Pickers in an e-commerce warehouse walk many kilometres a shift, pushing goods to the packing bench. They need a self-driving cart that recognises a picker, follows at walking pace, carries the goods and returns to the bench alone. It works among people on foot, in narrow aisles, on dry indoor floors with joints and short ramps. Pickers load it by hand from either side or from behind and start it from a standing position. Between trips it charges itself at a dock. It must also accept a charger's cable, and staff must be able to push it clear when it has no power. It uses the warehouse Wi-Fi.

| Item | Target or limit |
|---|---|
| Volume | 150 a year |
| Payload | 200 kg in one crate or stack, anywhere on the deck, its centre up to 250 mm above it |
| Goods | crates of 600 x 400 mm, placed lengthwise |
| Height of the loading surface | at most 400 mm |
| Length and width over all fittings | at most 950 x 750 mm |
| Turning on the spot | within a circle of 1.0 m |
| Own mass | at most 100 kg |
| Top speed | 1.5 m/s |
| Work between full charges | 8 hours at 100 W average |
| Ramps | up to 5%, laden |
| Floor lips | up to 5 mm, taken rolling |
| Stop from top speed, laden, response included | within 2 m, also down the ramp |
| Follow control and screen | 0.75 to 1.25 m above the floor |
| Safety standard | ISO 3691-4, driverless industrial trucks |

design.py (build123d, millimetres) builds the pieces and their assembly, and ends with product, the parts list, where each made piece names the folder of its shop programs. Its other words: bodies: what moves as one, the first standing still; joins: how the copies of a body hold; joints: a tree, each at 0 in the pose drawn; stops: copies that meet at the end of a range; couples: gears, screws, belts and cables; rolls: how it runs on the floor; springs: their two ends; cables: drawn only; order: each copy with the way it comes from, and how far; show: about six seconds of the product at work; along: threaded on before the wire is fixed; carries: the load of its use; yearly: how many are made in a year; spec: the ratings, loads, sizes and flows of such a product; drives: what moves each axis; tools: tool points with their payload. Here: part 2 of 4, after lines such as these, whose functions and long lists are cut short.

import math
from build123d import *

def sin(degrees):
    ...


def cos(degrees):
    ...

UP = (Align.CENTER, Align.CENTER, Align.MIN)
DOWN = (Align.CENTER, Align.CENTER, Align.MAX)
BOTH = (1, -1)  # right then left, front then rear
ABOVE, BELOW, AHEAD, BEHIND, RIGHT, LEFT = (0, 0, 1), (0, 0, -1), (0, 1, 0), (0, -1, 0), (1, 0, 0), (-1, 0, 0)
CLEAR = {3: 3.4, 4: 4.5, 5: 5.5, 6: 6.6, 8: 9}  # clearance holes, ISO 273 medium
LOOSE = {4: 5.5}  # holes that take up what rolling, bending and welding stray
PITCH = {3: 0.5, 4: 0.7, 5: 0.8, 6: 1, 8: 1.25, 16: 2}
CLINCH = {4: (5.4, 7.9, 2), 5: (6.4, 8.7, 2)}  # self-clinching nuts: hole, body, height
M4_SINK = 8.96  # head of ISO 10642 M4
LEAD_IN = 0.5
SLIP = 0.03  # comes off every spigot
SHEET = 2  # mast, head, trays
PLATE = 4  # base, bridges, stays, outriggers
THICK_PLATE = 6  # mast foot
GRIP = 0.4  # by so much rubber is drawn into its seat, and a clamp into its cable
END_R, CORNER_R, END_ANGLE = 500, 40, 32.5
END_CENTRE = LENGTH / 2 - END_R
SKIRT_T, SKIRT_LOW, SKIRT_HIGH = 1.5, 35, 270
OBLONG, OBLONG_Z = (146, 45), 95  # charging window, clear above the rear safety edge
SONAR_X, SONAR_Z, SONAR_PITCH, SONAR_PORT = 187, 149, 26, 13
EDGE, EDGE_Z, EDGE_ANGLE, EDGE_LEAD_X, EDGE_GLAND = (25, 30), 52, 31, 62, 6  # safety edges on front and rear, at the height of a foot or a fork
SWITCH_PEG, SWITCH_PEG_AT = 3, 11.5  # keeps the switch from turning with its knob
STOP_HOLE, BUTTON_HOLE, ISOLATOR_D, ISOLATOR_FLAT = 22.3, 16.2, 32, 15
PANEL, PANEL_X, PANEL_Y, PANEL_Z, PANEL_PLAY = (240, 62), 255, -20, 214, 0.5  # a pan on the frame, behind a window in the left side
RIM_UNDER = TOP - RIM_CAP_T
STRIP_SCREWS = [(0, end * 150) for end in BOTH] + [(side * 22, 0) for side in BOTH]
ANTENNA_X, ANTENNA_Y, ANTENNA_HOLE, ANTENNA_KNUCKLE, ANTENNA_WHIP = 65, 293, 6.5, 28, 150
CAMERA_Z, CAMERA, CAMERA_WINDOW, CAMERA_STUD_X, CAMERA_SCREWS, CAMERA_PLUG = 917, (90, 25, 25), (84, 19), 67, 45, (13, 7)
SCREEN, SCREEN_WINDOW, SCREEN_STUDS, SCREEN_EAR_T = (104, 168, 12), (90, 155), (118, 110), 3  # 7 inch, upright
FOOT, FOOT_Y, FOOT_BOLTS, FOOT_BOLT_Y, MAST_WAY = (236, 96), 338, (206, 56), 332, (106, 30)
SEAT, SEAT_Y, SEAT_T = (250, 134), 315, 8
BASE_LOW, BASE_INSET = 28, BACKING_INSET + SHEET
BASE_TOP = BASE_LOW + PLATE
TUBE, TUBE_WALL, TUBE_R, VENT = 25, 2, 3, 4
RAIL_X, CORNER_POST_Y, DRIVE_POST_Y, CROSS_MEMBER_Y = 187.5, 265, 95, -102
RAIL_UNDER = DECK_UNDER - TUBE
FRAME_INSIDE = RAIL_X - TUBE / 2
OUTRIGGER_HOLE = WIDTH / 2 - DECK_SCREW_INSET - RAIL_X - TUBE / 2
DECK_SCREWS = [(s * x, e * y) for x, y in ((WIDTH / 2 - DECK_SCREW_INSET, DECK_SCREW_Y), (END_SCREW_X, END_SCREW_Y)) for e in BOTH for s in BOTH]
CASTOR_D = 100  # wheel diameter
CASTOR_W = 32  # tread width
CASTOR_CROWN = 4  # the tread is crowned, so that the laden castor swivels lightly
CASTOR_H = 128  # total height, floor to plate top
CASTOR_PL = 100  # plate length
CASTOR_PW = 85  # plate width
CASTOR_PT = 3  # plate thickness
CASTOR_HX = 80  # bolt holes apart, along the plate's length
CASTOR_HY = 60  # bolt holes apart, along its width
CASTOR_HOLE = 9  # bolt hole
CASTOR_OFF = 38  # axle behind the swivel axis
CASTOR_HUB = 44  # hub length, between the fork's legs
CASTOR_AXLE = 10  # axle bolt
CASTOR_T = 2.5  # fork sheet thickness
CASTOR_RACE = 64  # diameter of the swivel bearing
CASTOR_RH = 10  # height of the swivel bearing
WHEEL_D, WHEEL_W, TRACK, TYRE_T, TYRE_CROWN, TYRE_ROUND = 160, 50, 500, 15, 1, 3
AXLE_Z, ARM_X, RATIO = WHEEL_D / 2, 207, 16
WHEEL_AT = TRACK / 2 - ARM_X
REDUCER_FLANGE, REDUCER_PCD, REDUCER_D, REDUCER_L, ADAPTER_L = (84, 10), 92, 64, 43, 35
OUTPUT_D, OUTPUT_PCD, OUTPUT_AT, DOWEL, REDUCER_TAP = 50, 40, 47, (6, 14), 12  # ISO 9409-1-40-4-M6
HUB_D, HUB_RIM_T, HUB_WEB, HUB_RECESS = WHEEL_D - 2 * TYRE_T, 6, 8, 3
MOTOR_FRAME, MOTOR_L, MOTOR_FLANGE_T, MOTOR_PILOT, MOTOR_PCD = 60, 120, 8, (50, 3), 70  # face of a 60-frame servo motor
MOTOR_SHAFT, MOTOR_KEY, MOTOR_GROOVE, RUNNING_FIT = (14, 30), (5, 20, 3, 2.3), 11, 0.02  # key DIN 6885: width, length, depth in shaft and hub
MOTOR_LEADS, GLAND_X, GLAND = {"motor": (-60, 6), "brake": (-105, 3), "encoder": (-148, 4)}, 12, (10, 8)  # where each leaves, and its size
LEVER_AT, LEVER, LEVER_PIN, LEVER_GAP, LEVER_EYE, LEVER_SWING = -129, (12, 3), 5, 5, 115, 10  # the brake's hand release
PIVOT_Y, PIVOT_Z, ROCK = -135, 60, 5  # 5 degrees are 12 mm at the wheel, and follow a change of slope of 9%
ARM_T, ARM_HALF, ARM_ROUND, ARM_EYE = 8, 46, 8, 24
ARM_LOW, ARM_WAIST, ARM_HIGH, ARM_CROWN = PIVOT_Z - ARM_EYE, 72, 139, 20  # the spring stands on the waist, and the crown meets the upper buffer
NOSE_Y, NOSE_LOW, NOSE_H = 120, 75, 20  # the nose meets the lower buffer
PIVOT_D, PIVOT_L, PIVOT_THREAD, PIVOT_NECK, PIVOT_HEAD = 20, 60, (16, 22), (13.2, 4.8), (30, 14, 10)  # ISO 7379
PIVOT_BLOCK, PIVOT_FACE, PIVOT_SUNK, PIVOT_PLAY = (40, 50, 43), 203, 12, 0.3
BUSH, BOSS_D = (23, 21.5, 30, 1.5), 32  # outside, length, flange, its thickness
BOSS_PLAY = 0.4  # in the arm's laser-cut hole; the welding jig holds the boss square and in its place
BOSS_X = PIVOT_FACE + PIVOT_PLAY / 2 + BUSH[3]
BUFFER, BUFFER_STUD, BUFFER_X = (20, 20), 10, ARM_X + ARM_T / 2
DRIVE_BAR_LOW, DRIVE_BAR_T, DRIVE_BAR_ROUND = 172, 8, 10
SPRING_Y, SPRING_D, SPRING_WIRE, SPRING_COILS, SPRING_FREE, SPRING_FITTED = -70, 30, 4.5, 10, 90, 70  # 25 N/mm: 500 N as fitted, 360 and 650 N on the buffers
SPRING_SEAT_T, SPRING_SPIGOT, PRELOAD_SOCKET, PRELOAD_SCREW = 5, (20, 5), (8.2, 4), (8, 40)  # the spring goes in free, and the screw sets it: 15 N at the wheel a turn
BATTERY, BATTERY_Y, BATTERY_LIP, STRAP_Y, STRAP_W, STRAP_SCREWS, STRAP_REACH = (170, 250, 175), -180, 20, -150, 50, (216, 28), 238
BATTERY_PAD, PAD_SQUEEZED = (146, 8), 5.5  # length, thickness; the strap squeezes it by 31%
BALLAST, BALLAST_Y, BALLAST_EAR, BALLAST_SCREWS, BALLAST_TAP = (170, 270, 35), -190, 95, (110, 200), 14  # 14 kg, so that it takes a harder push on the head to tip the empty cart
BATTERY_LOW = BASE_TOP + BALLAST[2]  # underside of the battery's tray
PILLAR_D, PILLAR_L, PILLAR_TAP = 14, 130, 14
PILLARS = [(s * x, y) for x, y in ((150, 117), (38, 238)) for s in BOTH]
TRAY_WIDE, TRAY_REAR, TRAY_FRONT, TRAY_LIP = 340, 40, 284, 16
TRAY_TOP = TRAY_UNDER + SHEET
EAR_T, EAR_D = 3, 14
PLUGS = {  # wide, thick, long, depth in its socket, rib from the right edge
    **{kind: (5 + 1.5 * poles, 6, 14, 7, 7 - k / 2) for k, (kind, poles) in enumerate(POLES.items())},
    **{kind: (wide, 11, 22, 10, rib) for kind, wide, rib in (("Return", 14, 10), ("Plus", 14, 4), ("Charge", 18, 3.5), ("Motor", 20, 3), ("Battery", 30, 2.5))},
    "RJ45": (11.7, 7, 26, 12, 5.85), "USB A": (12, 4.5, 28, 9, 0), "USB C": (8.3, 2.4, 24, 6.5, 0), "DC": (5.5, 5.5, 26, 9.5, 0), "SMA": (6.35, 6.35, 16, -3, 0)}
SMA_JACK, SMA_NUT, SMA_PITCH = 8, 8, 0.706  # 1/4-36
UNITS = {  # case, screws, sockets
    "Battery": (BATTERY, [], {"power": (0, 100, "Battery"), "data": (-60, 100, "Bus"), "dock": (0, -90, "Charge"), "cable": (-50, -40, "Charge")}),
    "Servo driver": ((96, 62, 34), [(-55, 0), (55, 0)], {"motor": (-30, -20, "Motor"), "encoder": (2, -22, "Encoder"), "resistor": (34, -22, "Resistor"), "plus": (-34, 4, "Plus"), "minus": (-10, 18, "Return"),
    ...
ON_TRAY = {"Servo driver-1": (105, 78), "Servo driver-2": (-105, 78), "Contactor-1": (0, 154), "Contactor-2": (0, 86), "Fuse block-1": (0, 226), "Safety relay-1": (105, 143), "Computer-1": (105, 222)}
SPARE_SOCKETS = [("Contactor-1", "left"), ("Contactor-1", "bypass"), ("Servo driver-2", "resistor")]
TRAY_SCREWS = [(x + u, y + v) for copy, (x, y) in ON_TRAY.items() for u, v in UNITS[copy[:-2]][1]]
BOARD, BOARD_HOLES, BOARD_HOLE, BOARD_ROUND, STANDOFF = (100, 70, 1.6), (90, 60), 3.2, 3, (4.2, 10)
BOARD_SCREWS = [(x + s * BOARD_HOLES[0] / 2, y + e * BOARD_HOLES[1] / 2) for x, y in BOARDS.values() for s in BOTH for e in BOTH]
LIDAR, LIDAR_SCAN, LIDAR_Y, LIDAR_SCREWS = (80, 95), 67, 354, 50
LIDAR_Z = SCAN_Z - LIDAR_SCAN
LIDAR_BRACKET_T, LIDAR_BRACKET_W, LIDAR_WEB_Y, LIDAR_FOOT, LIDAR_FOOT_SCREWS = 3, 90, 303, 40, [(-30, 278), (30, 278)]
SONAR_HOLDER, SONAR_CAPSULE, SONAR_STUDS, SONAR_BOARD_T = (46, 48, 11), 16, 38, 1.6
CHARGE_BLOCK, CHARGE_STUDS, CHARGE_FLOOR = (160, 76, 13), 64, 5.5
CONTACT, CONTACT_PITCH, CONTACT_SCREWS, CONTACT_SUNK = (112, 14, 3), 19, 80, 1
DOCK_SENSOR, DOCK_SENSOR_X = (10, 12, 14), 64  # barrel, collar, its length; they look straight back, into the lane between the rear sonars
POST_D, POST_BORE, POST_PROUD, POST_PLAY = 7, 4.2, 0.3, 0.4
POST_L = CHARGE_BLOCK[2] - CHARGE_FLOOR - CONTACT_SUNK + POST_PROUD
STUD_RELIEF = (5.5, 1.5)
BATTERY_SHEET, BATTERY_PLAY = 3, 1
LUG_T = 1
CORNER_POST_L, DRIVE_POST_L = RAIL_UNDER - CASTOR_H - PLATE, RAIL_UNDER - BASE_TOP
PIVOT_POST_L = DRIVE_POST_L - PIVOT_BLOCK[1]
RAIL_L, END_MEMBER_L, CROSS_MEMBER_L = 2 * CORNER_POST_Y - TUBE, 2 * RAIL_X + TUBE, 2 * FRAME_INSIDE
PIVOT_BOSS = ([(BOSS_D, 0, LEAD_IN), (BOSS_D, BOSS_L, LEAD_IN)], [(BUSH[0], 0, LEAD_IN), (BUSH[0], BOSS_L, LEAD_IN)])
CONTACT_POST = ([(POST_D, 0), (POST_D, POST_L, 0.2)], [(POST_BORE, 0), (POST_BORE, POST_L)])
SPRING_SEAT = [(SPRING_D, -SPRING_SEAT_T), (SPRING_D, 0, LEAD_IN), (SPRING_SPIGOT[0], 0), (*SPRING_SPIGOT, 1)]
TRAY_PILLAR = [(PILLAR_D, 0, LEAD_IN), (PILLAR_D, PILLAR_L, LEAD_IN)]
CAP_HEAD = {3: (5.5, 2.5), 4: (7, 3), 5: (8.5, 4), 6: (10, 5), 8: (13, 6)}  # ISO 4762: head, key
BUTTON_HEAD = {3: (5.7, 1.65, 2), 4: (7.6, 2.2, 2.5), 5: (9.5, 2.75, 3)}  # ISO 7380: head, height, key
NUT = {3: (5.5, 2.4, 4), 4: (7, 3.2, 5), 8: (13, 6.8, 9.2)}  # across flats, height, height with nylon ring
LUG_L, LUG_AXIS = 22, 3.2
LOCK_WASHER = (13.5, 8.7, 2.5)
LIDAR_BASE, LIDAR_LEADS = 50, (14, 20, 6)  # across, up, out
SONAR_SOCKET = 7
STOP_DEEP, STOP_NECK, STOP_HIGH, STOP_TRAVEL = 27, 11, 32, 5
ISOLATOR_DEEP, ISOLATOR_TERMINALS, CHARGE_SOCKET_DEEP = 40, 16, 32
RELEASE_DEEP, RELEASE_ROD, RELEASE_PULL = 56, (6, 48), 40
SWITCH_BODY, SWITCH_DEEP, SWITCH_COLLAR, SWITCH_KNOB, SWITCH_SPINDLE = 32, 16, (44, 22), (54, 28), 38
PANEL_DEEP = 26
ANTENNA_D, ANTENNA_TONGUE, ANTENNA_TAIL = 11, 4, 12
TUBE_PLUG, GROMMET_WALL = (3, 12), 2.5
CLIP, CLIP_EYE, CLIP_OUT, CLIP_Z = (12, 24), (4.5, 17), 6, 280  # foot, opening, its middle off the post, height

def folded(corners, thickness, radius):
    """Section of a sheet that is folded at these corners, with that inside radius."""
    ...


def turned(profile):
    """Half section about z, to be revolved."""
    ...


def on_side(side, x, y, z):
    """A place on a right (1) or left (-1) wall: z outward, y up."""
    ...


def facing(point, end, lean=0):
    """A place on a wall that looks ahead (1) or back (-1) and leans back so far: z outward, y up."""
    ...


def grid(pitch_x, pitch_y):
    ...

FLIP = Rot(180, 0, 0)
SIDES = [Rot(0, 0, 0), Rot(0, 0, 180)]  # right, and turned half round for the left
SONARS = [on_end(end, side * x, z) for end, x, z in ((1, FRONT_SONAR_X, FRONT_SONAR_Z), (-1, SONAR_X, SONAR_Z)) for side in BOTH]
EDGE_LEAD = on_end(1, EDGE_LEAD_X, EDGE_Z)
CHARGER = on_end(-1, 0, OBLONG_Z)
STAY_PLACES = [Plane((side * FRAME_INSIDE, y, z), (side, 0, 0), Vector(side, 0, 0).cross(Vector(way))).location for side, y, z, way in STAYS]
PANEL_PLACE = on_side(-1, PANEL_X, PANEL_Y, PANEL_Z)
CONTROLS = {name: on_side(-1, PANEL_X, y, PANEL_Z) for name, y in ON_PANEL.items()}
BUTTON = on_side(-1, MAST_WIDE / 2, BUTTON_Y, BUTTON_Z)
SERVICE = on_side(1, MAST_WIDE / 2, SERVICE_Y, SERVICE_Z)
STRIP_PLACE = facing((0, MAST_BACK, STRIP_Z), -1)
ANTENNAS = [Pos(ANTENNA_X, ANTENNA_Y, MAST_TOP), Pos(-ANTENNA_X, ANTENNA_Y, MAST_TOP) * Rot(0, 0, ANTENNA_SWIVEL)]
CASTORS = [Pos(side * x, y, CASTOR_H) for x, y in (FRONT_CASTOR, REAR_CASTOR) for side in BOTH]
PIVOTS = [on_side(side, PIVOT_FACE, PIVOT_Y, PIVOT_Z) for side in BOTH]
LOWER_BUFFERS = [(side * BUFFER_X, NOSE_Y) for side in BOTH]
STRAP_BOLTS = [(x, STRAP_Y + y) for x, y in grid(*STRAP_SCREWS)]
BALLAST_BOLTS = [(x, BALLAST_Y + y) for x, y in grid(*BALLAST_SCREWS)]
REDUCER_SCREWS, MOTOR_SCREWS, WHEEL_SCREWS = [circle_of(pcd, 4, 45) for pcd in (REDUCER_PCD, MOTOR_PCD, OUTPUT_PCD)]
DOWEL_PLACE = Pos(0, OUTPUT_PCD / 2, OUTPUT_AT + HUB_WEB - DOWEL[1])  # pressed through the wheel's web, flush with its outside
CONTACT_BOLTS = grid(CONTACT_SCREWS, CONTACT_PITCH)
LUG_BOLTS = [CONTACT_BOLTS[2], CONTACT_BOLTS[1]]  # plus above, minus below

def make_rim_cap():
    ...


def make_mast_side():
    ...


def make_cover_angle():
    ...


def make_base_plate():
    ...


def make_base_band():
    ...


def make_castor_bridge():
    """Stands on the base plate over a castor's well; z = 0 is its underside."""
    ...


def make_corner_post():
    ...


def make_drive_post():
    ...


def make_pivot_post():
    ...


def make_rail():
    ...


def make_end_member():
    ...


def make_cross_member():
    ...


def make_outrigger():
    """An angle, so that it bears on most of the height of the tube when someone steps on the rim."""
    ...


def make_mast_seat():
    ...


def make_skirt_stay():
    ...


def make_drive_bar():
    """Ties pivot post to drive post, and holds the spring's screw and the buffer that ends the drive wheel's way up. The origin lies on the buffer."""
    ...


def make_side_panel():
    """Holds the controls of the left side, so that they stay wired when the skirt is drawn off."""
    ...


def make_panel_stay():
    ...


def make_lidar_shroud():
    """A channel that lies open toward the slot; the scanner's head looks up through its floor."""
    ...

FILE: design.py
# ---------------------------------------------------------------- rockers


def rocker_blank(bore):
    """The arm as the laser cuts it, seen from the right, about the axle."""
    tail, tip, eye_top = PIVOT_Y - ARM_EYE, NOSE_Y + BUFFER[0], PIVOT_Z + ARM_EYE
    corners = [(tail, ARM_LOW), (ARM_HALF, ARM_LOW), (ARM_HALF, NOSE_LOW), (tip, NOSE_LOW), (tip, NOSE_LOW + NOSE_H), (ARM_CROWN, ARM_HIGH), (-ARM_CROWN, ARM_HIGH),
               (-ARM_HALF, AXLE_Z + ARM_HALF), (-ARM_HALF, ARM_WAIST), (SPRING_Y - ARM_EYE, ARM_WAIST), (PIVOT_Y + BOSS_D / 2, eye_top), (tail, eye_top)]
    with BuildPart() as blank:
        with BuildSketch() as outline:
            Polygon(*[(y, z - AXLE_Z) for y, z in corners], align=None)
            fillet(outline.vertices(), ARM_ROUND)
            Circle(bore / 2, mode=Mode.SUBTRACT)
            with Locations(*REDUCER_SCREWS):
                Circle(CLEAR[6] / 2, mode=Mode.SUBTRACT)
            with Locations((PIVOT_Y, PIVOT_Z - AXLE_Z)):
                Circle((BOSS_D + BOSS_PLAY) / 2, mode=Mode.SUBTRACT)
        extrude(amount=ARM_T, dir=(0, 0, 1))
    return blank.part


def make_rocker_arm():
    with BuildPart() as arm:
        add(rocker_blank(REDUCER_D))
        add(bore_tool(REDUCER_D, ARM_T), mode=Mode.SUBTRACT)
    return arm.part


def make_spring_seat():
    """z = 0 is the face that the spring bears on."""
    return revolved(SPRING_SEAT, solid_between(-SPRING_SEAT_T, SPRING_SPIGOT[1]))


def make_spring_cap():
    """A seat with a socket for the tip of the preload screw."""
    with BuildPart() as cap:
        add(make_spring_seat())
        with Locations(Pos(0, 0, -SPRING_SEAT_T) * FLIP):
            Hole(PRELOAD_SOCKET[0] / 2, PRELOAD_SOCKET[1])
    return cap.part


def make_drive_spring():
    return ring(SPRING_D, SPRING_D - 2 * SPRING_WIRE, SPRING_FITTED)


def make_pivot_boss():
    return revolved(*PIVOT_BOSS)


def make_pivot_block():
    """The origin lies on the pivot, in the outer face. The screw's shoulder stands in a bored seat, which keeps the bending off its thread."""
    wide, high, long = PIVOT_BLOCK
    with BuildPart() as block:
        with BuildSketch(), Locations((0, BASE_TOP - PIVOT_Z)):
            Rectangle(wide, high, align=(Align.CENTER, Align.MIN))
        extrude(amount=-long)
        CounterSinkHole(PIVOT_D / 2, PIVOT_D / 2 + LEAD_IN, PIVOT_SUNK, 90)
        Hole(PIVOT_THREAD[0] / 2)  # M16
    return block.part


def through_bore(diameter, length):
    """Profile of a bore with a lead-in at both mouths."""
    mouth = diameter + 2 * LEAD_IN
    return [(0, 0), (mouth, 0), (diameter, LEAD_IN), (diameter, length - LEAD_IN), (mouth, length), (0, length)]


def bore_tool(diameter, length):
    with BuildPart() as bore:
        revolve(turned(through_bore(diameter, length)), Axis.Z)
    return bore.part


def revolved(outside, inside):
    """A turned piece from its outer and inner profile, both listed with z rising."""
    with BuildPart() as piece:
        revolve(turned(outside + inside[::-1]), Axis.Z)
    return piece.part


def solid_between(low, high):
    return [(0, low), (0, high)]


def ring(outside, bore, length):
    with BuildPart() as piece:
        with BuildSketch():
            Circle(outside / 2)
            Circle(bore / 2, mode=Mode.SUBTRACT)
        extrude(amount=length)
    return piece.part


# ---------------------------------------------------------------- trays and holders


def make_battery_tray():
    t, long = BATTERY_SHEET, BATTERY[1] / 2 + BATTERY_PLAY + BATTERY_SHEET
    with BuildPart() as tray:
        extrude(Plane.YZ * folded([(-long, BATTERY_LIP), (-long, 0), (long, 0), (long, BATTERY_LIP)], t, t), BATTERY[0] / 2, both=True)
        with BuildSketch(), Locations((0, STRAP_Y - BATTERY_Y)):
            RectangleRounded(STRAP_REACH, STRAP_W, 4)
        extrude(amount=t)
        with Locations((0, STRAP_Y - BATTERY_Y)), GridLocations(*STRAP_SCREWS, 2, 2):
            Hole(CLEAR[4] / 2)
    return tray.part


def make_ballast():
    """Lies under the battery's tray; its ears take the strap's screws."""
    wide, long, high = BALLAST
    with BuildPart() as ballast:
        with BuildSketch():
            with Locations((0, BALLAST_Y)):
                Rectangle(wide, long)
            with Locations((0, STRAP_Y - STRAP_W / 2)):
                Rectangle(STRAP_REACH, BALLAST_EAR, align=(Align.CENTER, Align.MIN))
        extrude(amount=high)
        with Locations(*[(x, y, high) for x, y in STRAP_BOLTS]):
            Hole(4 / 2, BALLAST_TAP)  # M4
        with Locations(*[Pos(x, y, 0) * FLIP for x, y in BALLAST_BOLTS]):
            Hole(5 / 2, BALLAST_TAP)  # M5
    return ballast.part


def make_battery_strap():
    inside, high, reach = BATTERY[0] / 2 + BATTERY_PLAY, BATTERY[2] + PAD_SQUEEZED, STRAP_REACH / 2
    with BuildPart() as strap:
        extrude(Plane.XZ * folded([(-reach, 0), (-inside, 0), (-inside, high), (inside, high), (inside, 0), (reach, 0)], PLATE, PLATE), STRAP_W / 2, both=True)
        with GridLocations(*STRAP_SCREWS, 2, 2):
            Hole(LOOSE[4] / 2)
    return strap.part


def make_battery_pad():
    with BuildPart() as pad:
        with BuildSketch():
            RectangleRounded(BATTERY_PAD[0], STRAP_W, 4)
        extrude(amount=BATTERY_PAD[1])
    return pad.part


def make_tray_pillar():
    with BuildPart() as pillar:
        add(revolved(TRAY_PILLAR, solid_between(0, PILLAR_L)))
        with Locations(FLIP, Pos(0, 0, PILLAR_L)):
            Hole(5 / 2, PILLAR_TAP)  # M5
    return pillar.part


def make_electronics_tray():
    line = [(TRAY_FRONT, SHEET - TRAY_LIP), (TRAY_FRONT, SHEET), (TRAY_REAR, SHEET), (TRAY_REAR, SHEET - TRAY_LIP)]
    with BuildPart() as tray:
        extrude(Plane.YZ * folded(line, SHEET, SHEET), TRAY_WIDE / 2, both=True)
        for places, hole in ((PILLARS, CLEAR[5]), (TRAY_SCREWS, CLINCH[4][0]), (BOARD_SCREWS, STANDOFF[0])):
            with Locations(*places):
                Hole(hole / 2)
    return tray.part


def bare_board():
    with BuildPart() as board:
        with BuildSketch():
            RectangleRounded(*BOARD[:2], BOARD_ROUND)
            with GridLocations(*BOARD_HOLES, 2, 2):
                Circle(BOARD_HOLE / 2, mode=Mode.SUBTRACT)
        extrude(amount=BOARD[2])
    return board.part


def make_power_board():
    return bare_board()


def make_controller_board():
    return bare_board()


def make_lidar_bracket():
    t, web = LIDAR_BRACKET_T, LIDAR_WEB_Y
    line = [(web - LIDAR_FOOT, BASE_TOP), (web + t, BASE_TOP), (web + t, LIDAR_Z - t), (LIDAR_Y + LIDAR[0] / 2, LIDAR_Z - t)]
    with BuildPart() as bracket:
        extrude(Plane.YZ * folded(line, t, t), LIDAR_BRACKET_W / 2, both=True)
        with Locations(*LIDAR_FOOT_SCREWS):
            Hole(CLINCH[5][0] / 2)
        with Locations((0, LIDAR_Y)), GridLocations(LIDAR_SCREWS, LIDAR_SCREWS, 2, 2):
            Hole(CLEAR[5] / 2)
    return bracket.part


def skirt_block(size, studs):
    """A block whose face fits the inside of a bowed end, held by two weld studs."""
    radius = END_R - SKIRT_T
    with BuildPart() as block:
        with BuildSketch():
            RectangleRounded(*size[:2], 4)
        extrude(amount=-size[2])
        with Locations(Pos(0, 0, -radius) * Rot(90, 0, 0)):
            Cylinder(radius, 2 * size[1], mode=Mode.INTERSECT)
        with GridLocations(0, studs, 1, 2):
            CounterBoreHole(CLEAR[3] / 2, STUD_RELIEF[0] / 2, STUD_RELIEF[1])
    return block.part


def make_sonar_holder():
    with BuildPart() as holder:
        add(skirt_block(SONAR_HOLDER, SONAR_STUDS))
        with GridLocations(SONAR_PITCH, 0, 2, 1):
            Hole(SONAR_CAPSULE / 2 + 0.3)
    return holder.part


def make_charge_block():
    with BuildPart() as block:
        add(skirt_block(CHARGE_BLOCK, CHARGE_STUDS))
        with BuildSketch():
            SlotOverall(*OBLONG)
        extrude(amount=-CHARGE_FLOOR, mode=Mode.SUBTRACT)
        with BuildSketch(), GridLocations(0, CONTACT_PITCH, 1, 2):
            SlotOverall(CONTACT[0] + 0.6, CONTACT[1] + 0.6)
        extrude(amount=-CHARGE_FLOOR - CONTACT_SUNK, mode=Mode.SUBTRACT)
        with Locations(*CONTACT_BOLTS):
            Hole(CLEAR[4] / 2)
        with Locations(*LUG_BOLTS):
            Hole((POST_D + POST_PLAY) / 2)
        with GridLocations(2 * DOCK_SENSOR_X, 0, 2, 1):
            Hole((DOCK_SENSOR[0] + POST_PLAY) / 2)
    return block.part


def make_contact_post():
    """Carries the current from contact to lug, so that no plastic lies in that clamp."""
    return revolved(*CONTACT_POST)


def make_charge_contact():
    with BuildPart() as contact:
        with BuildSketch():
            SlotOverall(*CONTACT[:2])
        extrude(amount=CONTACT[2])
        with Locations((0, 0, CONTACT[2])), GridLocations(CONTACT_SCREWS, 0, 2, 1):
            CounterSinkHole(CLEAR[4] / 2, M4_SINK / 2, counter_sink_angle=90)
    return contact.part


# ---------------------------------------------------------------- standard parts


def socket_screw(head, d, length, key, deep):
    top = head[-1][1]
    with BuildPart() as screw:
        revolve(turned([(0, -length), (d, -length, 0.6 * PITCH[d]), *head, (0, top)]), Axis.Z)
        with BuildSketch(Plane.XY.offset(top)):
            RegularPolygon(key / 2, 6, major_radius=False)
        extrude(amount=-deep, mode=Mode.SUBTRACT)
    return screw.part


def make_cap_screw(d, length):
    head, key = CAP_HEAD[d]
    return socket_screw([(d, 0), (head, 0), (head, d, 0.1 * d)], d, length, key, d / 2)


def make_button_screw(d, length):
    head, high, key = BUTTON_HEAD[d]
    return socket_screw([(d, 0), (head, 0), (head, 0.15 * high), (0.85 * head, 0.55 * high), (0.5 * head, high)], d, length, key, 0.6 * high)


def make_countersunk_screw(d, length):
    return socket_screw([(d, -0.62 * d), (2.24 * d, 0)], d, length, BUTTON_HEAD[d][2], 0.45 * d)


def make_set_screw(d, length):
    return socket_screw([(d, 0)], d, length, d / 2, d / 2)


def make_pivot_screw():
    """A shoulder screw; z = 0 is the shoulder's end."""
    (d, length), (neck, neck_l), (head, high, key), shoulder = PIVOT_THREAD, PIVOT_NECK, PIVOT_HEAD, PIVOT_D - RUNNING_FIT
    profile = [(d, -neck_l), (neck, -neck_l), (neck, 0), (shoulder, 0, LEAD_IN), (shoulder, PIVOT_L), (head, PIVOT_L), (head, PIVOT_L + high, 1)]
    return socket_screw(profile, d, length, key, 0.6 * high)


def hexagon(flats, high, bore=0):
    with BuildPart() as piece:
        with BuildSketch():
            RegularPolygon(flats / 2, 6, major_radius=False)
            if bore:
                Circle(bore / 2, mode=Mode.SUBTRACT)
        extrude(amount=high)
    return piece.part


def make_hex_bolt(d, length):
    with BuildPart() as bolt:
        add(hexagon(NUT[d][0], 0.66 * d))
        Cylinder(d / 2, length, align=DOWN)
        chamfer(bolt.edges().sort_by(Axis.Z)[0], 0.6)
    return bolt.part


def make_nut(d):
    return hexagon(*NUT[d][:2], d)


def make_thin_nut(d):
    return hexagon(NUT[d][0], d / 2, d)


def make_lock_nut(d):
    with BuildPart() as nut:
        add(make_nut(d))
        add(ring(0.94 * NUT[d][0], d, NUT[d][2]))
    return nut.part


def make_clinch_nut(d):
    shank, body, high = CLINCH[d]
    return revolved([(shank, -0.9), (shank, 0), (body, 0), (body, high)], [(d, -0.9), (d, high)])


def make_standoff():
    return ring(STANDOFF[0], 3, STANDOFF[1])


def make_pin(d, length):
    return revolved([(d, 0), (d, length, 0.1 * d)], solid_between(0, length))


def make_dowel():
    return revolved([(DOWEL[0], 0, LEAD_IN), (DOWEL[0], DOWEL[1], LEAD_IN)], solid_between(0, DOWEL[1]))


def make_weld_stud():
    return revolved([(4.5, 0), (4.5, 1), (3, 1), (3, 20, 0.3)], solid_between(0, 20))


def make_key(key):
    with BuildPart() as piece:
        with BuildSketch():
            SlotOverall(key[1], key[0])
        extrude(amount=key[0])
        chamfer(piece.edges().filter_by(Plane.XY), 0.05 * key[0])
    return piece.part


def make_bush():
    outside, length, flange, thick = BUSH
    return revolved([(outside, thick - length, 0.4), (outside, 0), (flange, 0), (flange, thick)], [(PIVOT_D + RUNNING_FIT, thick - length, 0.4), (PIVOT_D + RUNNING_FIT, thick, 0.4)])


def make_buffer():
    return revolved([(6, -BUFFER_STUD, 0.6), (6, 0), (BUFFER[0], 0), (BUFFER[0], BUFFER[1], 2)], solid_between(-BUFFER_STUD, BUFFER[1]))


def make_tube_plug():
    head, deep = TUBE_PLUG
    with BuildPart() as plug:
        with BuildSketch():
            RectangleRounded(TUBE, TUBE, TUBE_R)
        extrude(amount=head)
        chamfer(plug.edges().group_by(Axis.Z)[-1], 1)
        with BuildSketch():
            RectangleRounded(TUBE - 2 * TUBE_WALL, TUBE - 2 * TUBE_WALL, TUBE_R - TUBE_WALL)
            Rectangle(TUBE - 4 * TUBE_WALL, TUBE - 4 * TUBE_WALL, mode=Mode.SUBTRACT)
        extrude(amount=-deep)
    return plug.part


def make_grommet():
    """Lines the cable way through the mast's seat and foot."""
    long, wide = MAST_WAY
    with BuildPart() as grommet:
        for grow, amount in ((GRIP, SEAT_T + THICK_PLATE), (2 * GROMMET_WALL, -GROMMET_WALL)):
            with BuildSketch():
                SlotOverall(long + grow, wide + grow)
                SlotOverall(long - 2 * GROMMET_WALL, wide - 2 * GROMMET_WALL, mode=Mode.SUBTRACT)
            extrude(amount=amount)
    return grommet.part


def make_cable_clip():
    """Its foot sticks to a post; the cables run along x."""
    with BuildPart() as clip:
        Box(*CLIP, 2, align=UP)
        with BuildSketch(Plane.YZ), Locations((0, CLIP_OUT)):
            RectangleRounded(CLIP_EYE[1] + 3, 2 * CLIP_OUT - 2, 2)
            SlotOverall(CLIP_EYE[1], CLIP_EYE[0], mode=Mode.SUBTRACT)
        extrude(amount=CLIP[0] / 4, both=True)
    return clip.part


def make_cable_lug():
    """Its barrel points along -x."""
    with BuildPart() as lug:
        with BuildSketch():
            Circle(4.5)
            Rectangle(10, 6, align=(Align.MAX, Align.CENTER))
            Circle(4.3 / 2, mode=Mode.SUBTRACT)
        extrude(amount=LUG_T)
        with Locations(Pos(-8, 0, LUG_AXIS) * Rot(0, -90, 0)):
            Cylinder(LUG_AXIS, LUG_L - 8, align=UP)
    return lug.part


# ---------------------------------------------------------------- bought drive parts


def make_reducer_housing():
    """Its own bearing carries the wheel."""
    (flange, thick), (pilot, deep), back = REDUCER_FLANGE, MOTOR_PILOT, -ADAPTER_L
    with BuildPart() as housing:
        add(revolved([(REDUCER_D - SLIP, 0), (REDUCER_D - SLIP, REDUCER_L, 1)], solid_between(0, REDUCER_L)))
        for size, length in ((flange, thick), (MOTOR_FRAME, ADAPTER_L)):
            with BuildSketch():
                RectangleRounded(size, size, 5)
            extrude(amount=-length)
        room = [(pilot + 2 * LEAD_IN, back), (pilot, back + LEAD_IN), (pilot, back + deep + 0.5), (24, back + deep + 0.5), (24, -20.1), (30, -20.1), (30, 8), (54, 8), (54, 30), (OUTPUT_D + 0.1, 30), (OUTPUT_D + 0.1, REDUCER_L)]
        add(revolved(room, solid_between(back, REDUCER_L)), mode=Mode.SUBTRACT)
        with Locations(*REDUCER_SCREWS):
            Hole(6 / 2)  # M6
        with Locations(Pos(0, 0, back) * FLIP), Locations(*MOTOR_SCREWS):
            Hole(5 / 2, REDUCER_TAP)  # M5
    return housing.part


def make_reducer_output():
    """Planet carrier and wheel flange."""
    with BuildPart() as output:
        add(revolved([(53.9, 8.1), (53.9, 29.9), (OUTPUT_D - SLIP, 29.9), (OUTPUT_D - SLIP, OUTPUT_AT, LEAD_IN)], solid_between(8.1, OUTPUT_AT)))
        with Locations(*[(x, y, OUTPUT_AT) for x, y in WHEEL_SCREWS]):
            Hole(6 / 2, REDUCER_TAP)  # M6
        with Locations((0, OUTPUT_PCD / 2, OUTPUT_AT)):  # 6 H7, in which the h8 dowel slides, clear of the floor
            CounterSinkHole((DOWEL[0] + RUNNING_FIT) / 2, DOWEL[0] / 2 + LEAD_IN, DOWEL[1] - HUB_WEB + 1, 90)
    return output.part


def make_reducer_input():
    """Keyed hub and sun."""
    (shaft, length), mouth = MOTOR_SHAFT, 5 - ADAPTER_L
    with BuildPart() as sun:
        add(revolved([(23.9, mouth), (23.9, -20), (29.9, -20), (29.9, 0), (12, 0), (12, 8)], solid_between(mouth, 8)))
        with Locations((0, 0, mouth)):
            add(bore_tool(shaft, length - 3), mode=Mode.SUBTRACT)
            Box(shaft / 2 + MOTOR_KEY[3], MOTOR_KEY[0], length - 3, align=(Align.MIN, Align.CENTER, Align.MIN), mode=Mode.SUBTRACT)
    return sun.part


def make_motor_case():
    """Closed all round, with stator, brake and encoder inside."""
    (pilot, proud), face = MOTOR_PILOT, -ADAPTER_L
    with BuildPart() as case:
        with BuildSketch(Plane.XY.offset(face)):
            RectangleRounded(MOTOR_FRAME, MOTOR_FRAME, 5)
            with Locations(*MOTOR_SCREWS):
                Circle(CLEAR[5] / 2, mode=Mode.SUBTRACT)
        extrude(amount=-MOTOR_FLANGE_T)
        with BuildSketch(Plane.XY.offset(face)):
            Rectangle(MOTOR_FRAME, MOTOR_FRAME)
            with GridLocations(MOTOR_FRAME, MOTOR_FRAME, 2, 2):  # the driver reaches the screws along these grooves
                RectangleRounded(2 * MOTOR_GROOVE, 2 * MOTOR_GROOVE, 5, mode=Mode.SUBTRACT)
        extrude(amount=-MOTOR_L)
        add(revolved([(pilot - SLIP, face), (pilot - SLIP, face + proud, LEAD_IN)], solid_between(face, face + proud)))
        with Locations(*[Pos(GLAND_X, MOTOR_FRAME / 2, at) * Rot(-90, 0, 0) for at, _ in MOTOR_LEADS.values()]):
            Cylinder(GLAND[0] / 2, GLAND[1], align=UP)
        add(revolved([(30, face - 60), (30, face - 12), (MOTOR_SHAFT[0] + 0.1, face - 12), (MOTOR_SHAFT[0] + 0.1, face + proud)], solid_between(face - 60, face + proud)), mode=Mode.SUBTRACT)
        with Locations(*[on_side(side, MOTOR_FRAME / 2, 0, LEVER_AT) for side in BOTH]):
            Hole(LEVER_PIN / 2 + 0.05, 2 * LEVER_PIN)
    return case.part


def make_motor_shaft():
    """With its rotor and key."""
    shaft, face, end = MOTOR_SHAFT[0] - RUNNING_FIT, -ADAPTER_L, MOTOR_SHAFT[1] - ADAPTER_L
    with BuildPart() as rotor:
        add(revolved([(29, face - 59.9), (29, face - 12.1), (shaft, face - 12.1), (shaft, end, LEAD_IN)], solid_between(face - 59.9, end)))
        with Locations(on_side(1, MOTOR_SHAFT[0] / 2 - MOTOR_KEY[2], 0, end - 2 - MOTOR_KEY[1] / 2) * Rot(0, 0, 90)):
            add(make_key(MOTOR_KEY))
    return rotor.part


def make_brake_lever():
    """A stirrup on two pins, about x; drawn toward the motor's tail, it lifts the brake."""
    (wide, t), inside, over = LEVER, MOTOR_FRAME / 2 + 0.2, MOTOR_FRAME / 2 + LEVER_GAP
    with BuildPart() as lever:
        extrude(folded([(-inside, -wide / 2), (-inside, over), (inside, over), (inside, -wide / 2)], t, t), wide / 2, both=True)
        with Locations(*[on_side(side, inside, 0, 0) for side in BOTH]):
            Cylinder(LEVER_PIN / 2, LEVER_PIN, align=DOWN)
        with BuildSketch():
            with Locations((0, over)):
                Rectangle(wide, LEVER_EYE - over, align=(Align.CENTER, Align.MIN))
            with Locations((0, LEVER_EYE)):
                Circle(wide / 2)
                Circle(2.5 / 2, mode=Mode.SUBTRACT)
        extrude(amount=t / 2, both=True)
    return lever.part


def make_wheel_hub():
    low, high, inside = WHEEL_AT - WHEEL_W / 2, WHEEL_AT + WHEEL_W / 2, HUB_D - 2 * HUB_RIM_T
    outer = [(HUB_D, low), (HUB_D, high), (inside, high, 1), (inside, OUTPUT_AT + HUB_WEB), (OUTPUT_D / 2, OUTPUT_AT + HUB_WEB, LEAD_IN)]
    inner = [(inside, low, 1), (inside, OUTPUT_AT - HUB_RECESS), (OUTPUT_D, OUTPUT_AT - HUB_RECESS, LEAD_IN), (OUTPUT_D, OUTPUT_AT), (OUTPUT_D / 2, OUTPUT_AT)]
    with BuildPart() as hub:
        add(revolved(outer, inner))
        with Locations(*WHEEL_SCREWS):
            Hole(CLEAR[6] / 2)
        with Locations(DOWEL_PLACE):
            Hole(DOWEL[0] / 2)  # reamed for a press fit
    return hub.part


def make_tyre():
    """Crowned, about its middle plane."""
    shoulder, half = WHEEL_D / 2 - TYRE_CROWN, WHEEL_W / 2
    with BuildPart() as tyre:
        with BuildSketch(Plane.XZ) as section:
            with BuildLine():
                ThreePointArc((shoulder, -half), (WHEEL_D / 2, 0), (shoulder, half))
                Polyline((shoulder, half), (HUB_D / 2, half), (HUB_D / 2, -half), (shoulder, -half))
            make_face()
            fillet(section.vertices().group_by(Axis.X)[-1], TYRE_ROUND)
        revolve(axis=Axis.Z)
    return tyre.part


def make_castor_plate():
    with BuildPart() as plate:
        with Locations((0, 0, -CASTOR_PT / 2)):
            Box(CASTOR_PL, CASTOR_PW, CASTOR_PT)
        fillet(plate.edges().filter_by(Axis.Z), 2.5 * CASTOR_PT)
        with GridLocations(CASTOR_HX, CASTOR_HY, 2, 2):
            Hole(CASTOR_HOLE / 2)
        with Locations((0, 0, -CASTOR_PT)):  # upper ball race
            Cone(0.36 * CASTOR_RACE, 0.46 * CASTOR_RACE, 0.45 * CASTOR_RH, rotation=(180, 0, 0), align=(Align.CENTER, Align.CENTER, Align.MIN))
        floor = CASTOR_PT + CASTOR_RH + CASTOR_T
        with Locations((0, 0, -floor / 2 - 0.2)):  # king pin, riveted under the fork
            Cylinder(CASTOR_AXLE / 2 + 1, floor + 0.4 - CASTOR_PT)
        with Locations((0, 0, -floor - 0.2)):
            Cone(0.8 * CASTOR_AXLE + 1, 0.6 * CASTOR_AXLE, 0.3 * CASTOR_AXLE, rotation=(180, 0, 0), align=(Align.CENTER, Align.CENTER, Align.MIN))
        Cylinder(0.8 * CASTOR_AXLE, CASTOR_PT, mode=Mode.SUBTRACT)  # the pin's head lies sunk in the plate
    return plate.part


def make_castor_fork():
    top, axle = -CASTOR_PT - CASTOR_RH, CASTOR_D / 2 - CASTOR_H
    with BuildPart() as fork:
        with BuildSketch(Plane.YZ):  # bent sheet: a crown and two legs
            with Locations((0, top - CASTOR_H)):
                RectangleRounded(CASTOR_HUB + 2 * CASTOR_T, 2 * CASTOR_H, 2.5 * CASTOR_T)
                RectangleRounded(CASTOR_HUB, 2 * CASTOR_H - 2 * CASTOR_T, 1.5 * CASTOR_T, mode=Mode.SUBTRACT)
        extrude(amount=2 * CASTOR_D, both=True)
        with BuildSketch(Plane.XZ):  # outline from the side
            with Locations((-CASTOR_OFF, axle)):
                Circle(1.3 * CASTOR_AXLE)
            with Locations((0, top - CASTOR_RH / 2)):
                Rectangle(CASTOR_RACE, CASTOR_RH)
            make_hull()
        extrude(amount=CASTOR_D, both=True, mode=Mode.INTERSECT)
        with Locations((0, 0, top)):  # lower ball race
            Cone(CASTOR_RACE / 2, 0.46 * CASTOR_RACE, 0.5 * CASTOR_RH, align=(Align.CENTER, Align.CENTER, Align.MIN))
        with Locations((0, 0, top)):
            Cylinder(CASTOR_AXLE / 2 + 1.1, 3 * CASTOR_RH, mode=Mode.SUBTRACT)
        with Locations(Location((-CASTOR_OFF, 0, axle), (90, 0, 0))):
            Cylinder(CASTOR_AXLE / 2, CASTOR_HUB + 2 * CASTOR_T + 1.6 * CASTOR_AXLE)
        for side in (-1, 1):  # bolt head and nut
            with BuildSketch(Plane((-CASTOR_OFF, side * (CASTOR_HUB / 2 + CASTOR_T), axle), (1, 0, 0), (0, side, 0))):
                RegularPolygon(0.8 * CASTOR_AXLE, 6, major_radius=False)
            extrude(amount=0.65 * CASTOR_AXLE)
    return fork.part


def make_castor_wheel():
    axle, shoulder, half = (-CASTOR_OFF, 0, CASTOR_D / 2 - CASTOR_H), CASTOR_D / 2 - CASTOR_CROWN, CASTOR_W / 2
    with BuildPart() as wheel:
        with BuildSketch(Plane(axle, BELOW, RIGHT)) as section:
            with BuildLine():
                ThreePointArc((shoulder, -half), (CASTOR_D / 2, 0), (shoulder, half))
                Polyline((shoulder, half), (0, half), (0, -half), (shoulder, -half))
            make_face()
            fillet(section.vertices().group_by(Axis.X)[-1], 0.16 * CASTOR_W)
        revolve(axis=Axis(axle, AHEAD))
        for side in (-1, 1):
            with Locations(Location((-CASTOR_OFF, side * CASTOR_W / 2, CASTOR_D / 2 - CASTOR_H), (90, 0, 0))):
                Cylinder(0.38 * CASTOR_D, 0.06 * CASTOR_W, mode=Mode.SUBTRACT)  # the rim lies in from the tread
                Cylinder(0.33 * CASTOR_D, 0.6 * CASTOR_W, mode=Mode.SUBTRACT)
        with Locations(Location((-CASTOR_OFF, 0, CASTOR_D / 2 - CASTOR_H), (90, 0, 0))):
            Cylinder(0.9 * CASTOR_AXLE + 2, CASTOR_HUB - 0.4)
            Cylinder(CASTOR_AXLE / 2 + 0.1, 2 * CASTOR_HUB, mode=Mode.SUBTRACT)
    return wheel.part


# ---------------------------------------------------------------- bought electrics


def plug_outline(kind, play=0):
    """A plug's section; the rib codes it."""
    wide, thick, _, _, rib = PLUGS[kind]
    with BuildSketch() as outline:
        if wide == thick:
            Circle((wide + play) / 2)
        else:
            Rectangle(wide + play, thick + play)
        if rib:
            with Locations((wide / 2 - rib, thick / 2)):
                Rectangle(2 + play, 2 + play)
    return outline.sketch

def make_plug(kind):
    wide, thick, long, deep, _ = PLUGS[kind]
    with BuildPart() as plug:
        if kind == "SMA":
            add(hexagon(SMA_NUT, long / 2))
            Cylinder(5 / 2, long, align=UP)
            Cylinder(wide / 2, SMA_JACK + deep, align=UP, mode=Mode.SUBTRACT)
        else:
            extrude(plug_outline(kind), deep + 1)
            with Locations((0, 0, deep + 1)):
                Box(wide + 3, thick + 3, long - deep - 1, align=UP)
            chamfer(plug.edges().group_by(Axis.Z)[-1], 1)
    return plug.part


def make_unit(name, fins=0):
    """A cased unit with its fixing ears and keyed sockets"""
    size, screws, sockets = UNITS[name]
    with BuildPart() as unit:
        with BuildSketch():
            RectangleRounded(*size[:2], 3 if screws else 2 * PLATE)
        extrude(amount=size[2])
        if not screws:  # a strapped case has round edges
            fillet(unit.edges().filter_by(Plane.XY), PLATE)
        if fins:
            with Locations((0, 0, size[2] / 2)), GridLocations(size[0] / (fins + 2), size[1], fins, 2):
                Box(size[0] / (fins + 2) / 2, 4, size[2] - 10, mode=Mode.SUBTRACT)
        if screws:
            with BuildSketch():
                for x, y in screws:
                    with Locations((x, y)):
                        RectangleRounded(EAR_D + 4 * (abs(x) > size[0] / 2), EAR_D + 4 * (abs(y) > size[1] / 2), 2)
            extrude(amount=EAR_T)
            with Locations(*screws):
                Hole(CLEAR[4] / 2)
        for x, y, kind in sockets.values():
            if kind == "SMA":
                extrude(Pos(x, y, size[2]) * plug_outline(kind), SMA_JACK)
            else:
                extrude(Pos(x, y, size[2]) * plug_outline(kind, 0.1), -PLUGS[kind][3], mode=Mode.SUBTRACT)
    return unit.part


def make_lidar():
    with BuildPart() as lidar:
        with BuildSketch():
            RectangleRounded(LIDAR[0], LIDAR[0], 5)
        extrude(amount=LIDAR_BASE)
        add(revolved([(LIDAR[0] - 4, LIDAR_BASE), (LIDAR[0] - 12, LIDAR[1] - 6), (LIDAR[0] - 8, LIDAR[1] - 6), (LIDAR[0] - 8, LIDAR[1], 2)], solid_between(LIDAR_BASE, LIDAR[1])))
        with Locations(*[facing((side * LIDAR_LEADS[0], -LIDAR[0] / 2, LIDAR_LEADS[1]), -1) for side in (*BOTH, 0)]):  # data, supply with safety outputs, field selection
            Cylinder(5, LIDAR_LEADS[2], align=UP)
        with Locations(FLIP), GridLocations(LIDAR_SCREWS, LIDAR_SCREWS, 2, 2):
            Hole(5 / 2, 9)  # M5
    return lidar.part


def make_safety_edge():
    """Stuck to the front skirt and, turned half round, to the rear one; its lead leaves through a gland in its back."""
    out, high = EDGE
    with BuildPart() as edge:
        with BuildSketch(Plane((0, END_CENTRE, EDGE_Z), (sin(EDGE_ANGLE), cos(EDGE_ANGLE), 0), (cos(EDGE_ANGLE), -sin(EDGE_ANGLE), 0))) as section:
            with Locations((END_R, 0)):
                Rectangle(out, high, align=(Align.MIN, Align.CENTER))
            fillet(section.vertices().group_by(Axis.X)[-1], 0.4 * high)
        revolve(axis=Axis((0, END_CENTRE, 0), (0, 0, 1)), revolution_arc=2 * EDGE_ANGLE)
        with Locations(EDGE_LEAD):
            Cylinder(EDGE_GLAND / 2, 2 * EDGE_GLAND)
    return edge.part


def make_dock_sensor():
    """About the back of the charge block."""
    (barrel, collar, long), front = DOCK_SENSOR, CHARGE_BLOCK[2] - CHARGE_FLOOR
    return revolved([(collar, -long), (collar, 0), (barrel, 0), (barrel, front, LEAD_IN)], solid_between(-long, front))


def make_sonar():
    deep = SONAR_HOLDER[2]
    with BuildPart() as sonar:
        with BuildSketch(Plane.XY.offset(-deep)):
            RectangleRounded(*SONAR_HOLDER[:2], 3)
            with GridLocations(0, SONAR_STUDS, 1, 2):
                Circle(CLEAR[3] / 2, mode=Mode.SUBTRACT)
        extrude(amount=-SONAR_BOARD_T)
        with Locations((0, 0, -deep)):
            with GridLocations(SONAR_PITCH, 0, 2, 1):
                Cylinder(SONAR_CAPSULE / 2, deep - 1, align=UP)
            Box(12, 6, SONAR_SOCKET, align=DOWN)
    return sonar.part


def make_camera():
    with BuildPart() as camera:
        with BuildSketch():
            SlotOverall(*CAMERA[:2])
        extrude(amount=-CAMERA[2])
        with BuildSketch():
            SlotOverall(CAMERA_WINDOW[0] - 1, CAMERA_WINDOW[1] - 1)
        extrude(amount=SHEET)
        with Locations(*[(x, 0, SHEET) for x in (-30, -10, 16, 30)]):  # imagers and projector
            Hole(4, 0.5)
        with Locations(Pos(0, 0, -CAMERA[2]) * FLIP), GridLocations(CAMERA_SCREWS, 0, 2, 1):
            Hole(3 / 2, 6)  # M3
    return camera.part


def make_screen():
    with BuildPart() as screen:
        with BuildSketch():
            RectangleRounded(*SCREEN[:2], 3)
        extrude(amount=-SCREEN[2])
        with BuildSketch():
            with GridLocations(0, SCREEN_STUDS[1], 1, 2):
                SlotCenterToCenter(SCREEN_STUDS[0], 10)
            with GridLocations(*SCREEN_STUDS, 2, 2):
                Circle(CLEAR[3] / 2, mode=Mode.SUBTRACT)
        extrude(amount=-SCREEN_EAR_T)
        with BuildSketch():
            RectangleRounded(SCREEN_WINDOW[0] - 1, SCREEN_WINDOW[1] - 1, 2.5)
        extrude(amount=SHEET)
    return screen.part


def make_stop_body():
    return revolved([(22, -STOP_NECK), (22, 0), (29.5, 0), (29.5, 9, 1)], [(0, -STOP_NECK), (0, 2), (18.3, 2), (18.3, 9)])


def make_stop_head():
    with BuildPart() as head:
        add(revolved([(18, 7.2), (18, 15), (40, 15, 1), (40, STOP_HIGH)], solid_between(7.2, STOP_HIGH)))
        fillet(head.edges().filter_by(GeomType.CIRCLE).sort_by(Axis.Z)[-1], 9)
    return head.part


def make_stop_nut():
    with BuildPart() as nut:
        add(ring(29, 22, 6))
        with PolarLocations(29 / 2, 12):
            Hole(1.4)
    return nut.part


def make_stop_contacts():
    with BuildPart() as block:
        with Locations((0, 0, -STOP_NECK)):
            Box(29.5, 29.5, 4, align=DOWN)
            with GridLocations(10, 0, 2, 1):
                Box(9.7, 38, STOP_DEEP - STOP_NECK, align=DOWN)
    return block.part


def make_switch_body():
    """The main switch, from inside the skirt."""
    back = -SKIRT_T - SWITCH_DEEP
    with BuildPart() as body:
        add(revolved([(SWITCH_BODY, back, 1), (SWITCH_BODY, -SKIRT_T), (16, -SKIRT_T), (16, 14, LEAD_IN)], [(0, back), (0, 2), (8.1, 2), (8.1, 14)]))
        with Locations((0, SWITCH_PEG_AT, -SKIRT_T)):
            Cylinder(SWITCH_PEG / 2, SKIRT_T - 0.2, align=UP)
    return body.part


def make_switch_collar():
    wide, high = SWITCH_COLLAR
    return revolved([(wide - 16, 0), (wide - 16, 6), (wide, high - 8), (wide, high, 1)], [(16, 0), (16, 14), (17, 14), (17, high)])


def make_switch_spindle():
    with BuildPart() as spindle:
        add(revolved([(8, 2), (8, SWITCH_SPINDLE, LEAD_IN)], solid_between(2, SWITCH_SPINDLE)))
        with Locations((3, 0, SWITCH_COLLAR[1])):
            Box(4, 8, SWITCH_SPINDLE, align=(Align.MIN, Align.CENTER, Align.MIN), mode=Mode.SUBTRACT)  # the flat that turns the knob
    return spindle.part


def make_switch_knob():
    low, (wide, high) = SWITCH_COLLAR[1] + 0.5, SWITCH_KNOB
    with BuildPart() as knob:
        add(revolved([(wide, low), (wide, low + high)], solid_between(low, low + high)))
        fillet(knob.edges().filter_by(GeomType.CIRCLE).filter_by(lambda e: e.radius > wide / 2 - 1), 9)
        with Locations((0, 0, low + high)), GridLocations(wide / 2 + 14, 0, 2, 1):  # leaves a bar to grip
            Box(wide / 2, wide, 8, align=DOWN, mode=Mode.SUBTRACT)
        add(make_switch_spindle(), mode=Mode.SUBTRACT)
    return knob.part


def make_button_body():
    return revolved([(14, -PANEL_DEEP), (14, -15), (16, -15), (16, 0), (22, 0), (22, 9, 1)], [(0, -PANEL_DEEP), (0, 1), (16.2, 1), (16.2, 9)])


def make_button_cap():
    return revolved([(16, 3.5), (16, 14, 1)], solid_between(3.5, 14))


def make_panel_nut():
    return hexagon(19, 3, 16)


def make_isolator():
    with BuildPart() as body:
        add(revolved([(ISOLATOR_D, -ISOLATOR_DEEP, 1), (ISOLATOR_D, 0), (44, 0), (44, 6, 1)], [(0, -ISOLATOR_DEEP), (0, -6), (18.1, -6), (18.1, -3), (14.1, -3), (14.1, 6)]))
        with GridLocations(2 * ISOLATOR_FLAT + 4, 0, 2, 1):
            Box(4, ISOLATOR_D, ISOLATOR_DEEP, align=DOWN, mode=Mode.SUBTRACT)
    return body.part


def make_isolator_handle():
    with BuildPart() as handle:
        add(revolved([(18, -5.9), (18, -3.1), (14, -3.1), (14, 12)], solid_between(-5.9, 12)))
        with BuildSketch(Plane.XY.offset(6.5)):
            SlotOverall(44, 12, rotation=90)
        extrude(amount=STOP_HIGH - 8)
        chamfer(handle.edges().group_by(Axis.Z)[-1], 1.5)
    return handle.part


def make_charge_socket():
    with BuildPart() as socket:
        add(revolved([(22, -CHARGE_SOCKET_DEEP, 1), (22, 0), (28, 0), (28, 4, 1)], [(0, -CHARGE_SOCKET_DEEP), (0, -10), (16, -10), (16, 4)]))
        with Locations((0, 0, -10)), PolarLocations(4, 3, 0, 270):  # plus, minus and the charger's pilot
            Cylinder(1.2, 10, align=UP)
    return socket.part


def make_release_bush():
    """With the lock that holds the knob out, and the switch that trips the safety relay as the knob leaves its seat."""
    return revolved([(14, -RELEASE_DEEP), (14, -15), (16, -15), (16, 0), (20, 0), (20, 4, LEAD_IN)], [(RELEASE_ROD[0] + 0.1, -RELEASE_DEEP), (RELEASE_ROD[0] + 0.1, 4)])


def make_release_knob():
    rod, deep = RELEASE_ROD
    return revolved([(rod, -deep), (rod, 20), (32, 20, 2), (32, STOP_HIGH - 2, 2)], solid_between(-deep, STOP_HIGH - 2))


def make_service_socket():
    with BuildPart() as socket:
        add(revolved([(14, -PANEL_DEEP), (14, -15), (16, -15), (16, 0), (20, 0), (20, 2, LEAD_IN)], solid_between(-PANEL_DEEP, 2)))
        Box(5.1, 12.5, 18, mode=Mode.SUBTRACT)  # USB-A
    return socket.part


def make_antenna_base():
    """On its SMA bulkhead socket; the knuckle turns about y."""
    with BuildPart() as base:
        add(revolved([(6.35, -ANTENNA_TAIL), (6.35, 0), (ANTENNA_D, 0), (ANTENNA_D, ANTENNA_KNUCKLE + 4, 1.5)], solid_between(-ANTENNA_TAIL, ANTENNA_KNUCKLE + 4)))
        with Locations((0, 0, ANTENNA_KNUCKLE - 4)):
            Box(2 * ANTENNA_D, ANTENNA_TONGUE, 12, align=UP, mode=Mode.SUBTRACT)
        with Locations(Pos(0, 0, ANTENNA_KNUCKLE) * Rot(90, 0, 0)):
            Cylinder(1, ANTENNA_TONGUE + 2)
    return base.part


def make_antenna_whip():
    """About its knuckle."""
    with BuildPart() as whip:
        add(revolved([(ANTENNA_D, 7), (ANTENNA_D, ANTENNA_WHIP / 3), (7, ANTENNA_WHIP, 1.5)], solid_between(7, ANTENNA_WHIP)))
        with BuildSketch(Plane.XZ):
            with Locations((0, 4)):
                SlotCenterToCenter(8, 8, rotation=90)
            Circle(1.02, mode=Mode.SUBTRACT)
        extrude(amount=ANTENNA_TONGUE / 2, both=True)
    return whip.part


def make_antenna_nut():
    return hexagon(8, 2, 6.35)


# ---------------------------------------------------------------- assembly

UNIT_PLACES = {"Battery-1": Pos(0, BATTERY_Y, BATTERY_LOW + BATTERY_SHEET), **{copy: Pos(x, y, TRAY_TOP) for copy, (x, y) in ON_TRAY.items()}}
SOCKETS = {(copy, name): (place * Pos(x, y, UNITS[copy[:-2]][0][2] - PLUGS[kind][3]), kind)
           for copy, place in UNIT_PLACES.items() for name, (x, y, kind) in UNITS[copy[:-2]][2].items() if (copy, name) not in SPARE_SOCKETS}
PLUG_PLACES = {kind: [place for place, its in SOCKETS.values() if its == kind] for kind in PLUGS}
OUTRIGGERS = [Location((x, y, RIM_UNDER), angle) * Pos(-OUTRIGGER_HOLE, 0) for (x, y), angle in zip(DECK_SCREWS, (0, 180, 0, 180, 90, 90, -90, -90))]
TUBE_ENDS = [on_side(side, END_MEMBER_L / 2, end * CORNER_POST_Y, RAIL_UNDER + TUBE / 2) for end in BOTH for side in BOTH]
CASTOR_SCREWS = [castor * Pos(x, y) for castor in CASTORS for x, y in grid(CASTOR_HX, CASTOR_HY)]
BUFFERS = [Pos(side * BUFFER_X, 0, DRIVE_BAR_LOW) * FLIP for side in BOTH] + [Pos(x, y, BASE_TOP) for x, y in LOWER_BUFFERS]
BOSSES = [on_side(side, BOSS_X, PIVOT_Y, PIVOT_Z) for side in BOTH]
STRIP_SCREW_PLACES = [STRIP_PLACE * Pos(x, y) for x, y in STRIP_SCREWS]
SONAR_STUD_PLACES = [sonar * Pos(0, end * SONAR_STUDS / 2) * FLIP for sonar in SONARS for end in BOTH]
CHARGE_STUD_PLACES = [CHARGER * Pos(0, end * CHARGE_STUDS / 2) * FLIP for end in BOTH]
CONTACT_FLOOR = CHARGER * Pos(0, 0, -CHARGE_FLOOR - CONTACT_SUNK)
LUGS = [CONTACT_FLOOR * Pos(x, y, -POST_L) * FLIP * turn for (x, y), turn in zip(LUG_BOLTS, SIDES)]
DOCK_SENSORS = [CHARGER * Pos(side * DOCK_SENSOR_X, 0, -CHARGE_BLOCK[2]) for side in BOTH]
LIDAR_PLACE = Pos(0, LIDAR_Y, LIDAR_Z)
KNUCKLES = [antenna * Pos(0, 0, ANTENNA_KNUCKLE) for antenna in ANTENNAS]
PANEL_NUTS = [BUTTON, SERVICE, CONTROLS["reset"], CONTROLS["release"]]

if __name__ == "__main__":
    castor_bridge, corner_post, drive_post, pivot_post = make_castor_bridge(), make_corner_post(), make_drive_post(), make_pivot_post()
    rail, end_member, cross_member, pivot_block, panel_stay, rim_cap = make_rail(), make_end_member(), make_cross_member(), make_pivot_block(), make_panel_stay(), make_rim_cap()
    outrigger, skirt_stay, drive_bar, mast_side, cover_angle = make_outrigger(), make_skirt_stay(), make_drive_bar(), make_mast_side(), make_cover_angle()
    castor_plate, castor_fork, castor_wheel, castor_bolt, castor_nut = make_castor_plate(), make_castor_fork(), make_castor_wheel(), make_hex_bolt(8, 20), make_lock_nut(8)
    rocker_arm, pivot_boss, pivot_screw, bush, buffer = make_rocker_arm(), make_pivot_boss(), make_pivot_screw(), make_bush(), make_buffer()
    spring_seat, drive_spring, spring_cap, preload_screw, preload_nut = make_spring_seat(), make_drive_spring(), make_spring_cap(), make_set_screw(*PRELOAD_SCREW), make_thin_nut(PRELOAD_SCREW[0])
    reducer_housing, reducer_input, reducer_output, wheel_hub, tyre, dowel = make_reducer_housing(), make_reducer_input(), make_reducer_output(), make_wheel_hub(), make_tyre(), make_dowel()
    motor_case, motor_shaft, brake_lever = make_motor_case(), make_motor_shaft(), make_brake_lever()
    tray_pillar, servo_driver, contactor, resistor, standoff = make_tray_pillar(), make_unit("Servo driver", 8), make_unit("Contactor"), make_unit("Resistor"), make_standoff()
    sonar_holder, sonar, weld_stud, charge_contact, cable_lug, dock_sensor = make_sonar_holder(), make_sonar(), make_weld_stud(), make_charge_contact(), make_cable_lug(), make_dock_sensor()
    stop_body, stop_head, stop_nut, stop_contacts, panel_nut = make_stop_body(), make_stop_head(), make_stop_nut(), make_stop_contacts(), make_panel_nut()
    antenna_base, antenna_whip, antenna_nut, clinch_stud = make_antenna_base(), make_antenna_whip(), make_antenna_nut(), make_pin(3, 10)
    tube_plug, cable_clip, base_band, contact_post, lock_washer = make_tube_plug(), make_cable_clip(), make_base_band(), make_contact_post(), ring(*LOCK_WASHER)
    safety_edge = make_safety_edge()
    clinch_m4, clinch_m5, lock_nut_m3, lock_nut_m4 = make_clinch_nut(4), make_clinch_nut(5), make_lock_nut(3), make_lock_nut(4)
    plugs = {kind: make_plug(kind) for kind in PLUGS}
    cap = {size: make_cap_screw(*size) for size in ((4, 6), (5, 10), (5, 16), (6, 16), (8, 20))}
    button = {size: make_button_screw(*size) for size in ((3, 6), (4, 8), (4, 12), (5, 10), (5, 12))}
    sunk = {size: make_countersunk_screw(*size) for size in ((4, 12), (4, 20))}

    assembly = Compound(children=[
        Pos(0, 0, BASE_LOW) * make_base_plate(),  # Base plate-1
        *[side * Pos(0, 0, BASE_LOW) * base_band for side in SIDES],  # Base band
        *[place * castor_bridge for place in CASTORS],  # Castor bridge
        *[place * pivot_block for place in PIVOTS],  # Pivot block
        *[Pos(side * RAIL_X, end * CORNER_POST_Y, RAIL_UNDER - CORNER_POST_L) * turn * corner_post for end in BOTH for side, turn in zip(BOTH, SIDES)],  # Corner post
        *[Pos(side * RAIL_X, DRIVE_POST_Y, BASE_TOP) * turn * drive_post for side, turn in zip(BOTH, SIDES)],  # Drive post
        *[Pos(side * RAIL_X, PIVOT_Y, RAIL_UNDER - PIVOT_POST_L) * turn * pivot_post for side, turn in zip(BOTH, SIDES)],  # Pivot post
        *[side * Pos(RAIL_X, RAIL_L / 2, RAIL_UNDER + TUBE / 2) * Rot(90, 0, 0) * rail for side in SIDES],  # Rail
        *[side * Pos(-END_MEMBER_L / 2, CORNER_POST_Y, RAIL_UNDER + TUBE / 2) * Rot(0, 90, 0) * end_member for side in SIDES],  # End member
        *[Pos(-CROSS_MEMBER_L / 2, y, RAIL_UNDER + TUBE / 2) * Rot(0, 90, 0) * cross_member for y in (DRIVE_POST_Y, CROSS_MEMBER_Y)],  # Cross member
        *[place * outrigger for place in OUTRIGGERS],  # Outrigger
        Pos(0, 0, RAIL_UNDER - SEAT_T) * make_mast_seat(),  # Mast seat-1
        *[Pos(side * BUFFER_X, 0, DRIVE_BAR_LOW + DRIVE_BAR_T / 2) * Rot(0, 90 - 90 * side, 0) * drive_bar for side in BOTH],  # Drive bar
        *[place * skirt_stay for place in STAY_PLACES],  # Skirt stay
        *[Pos(-FRAME_INSIDE, y, PANEL_Z) * Rot(90 * end, 0, 0) * panel_stay for y, end in ((DRIVE_POST_Y - TUBE / 2, 1), (PIVOT_Y + TUBE / 2, -1))],  # Panel stay
        PANEL_PLACE * make_side_panel(),  # Side panel-1
        make_lidar_shroud(),  # Lidar shroud-1
        *[place * tube_plug for place in TUBE_ENDS],  # Tube plug
        *[on_side(1, -FRAME_INSIDE, y, CLIP_Z) * cable_clip for y in (-CORNER_POST_Y, PIVOT_Y, DRIVE_POST_Y)],  # Cable clip
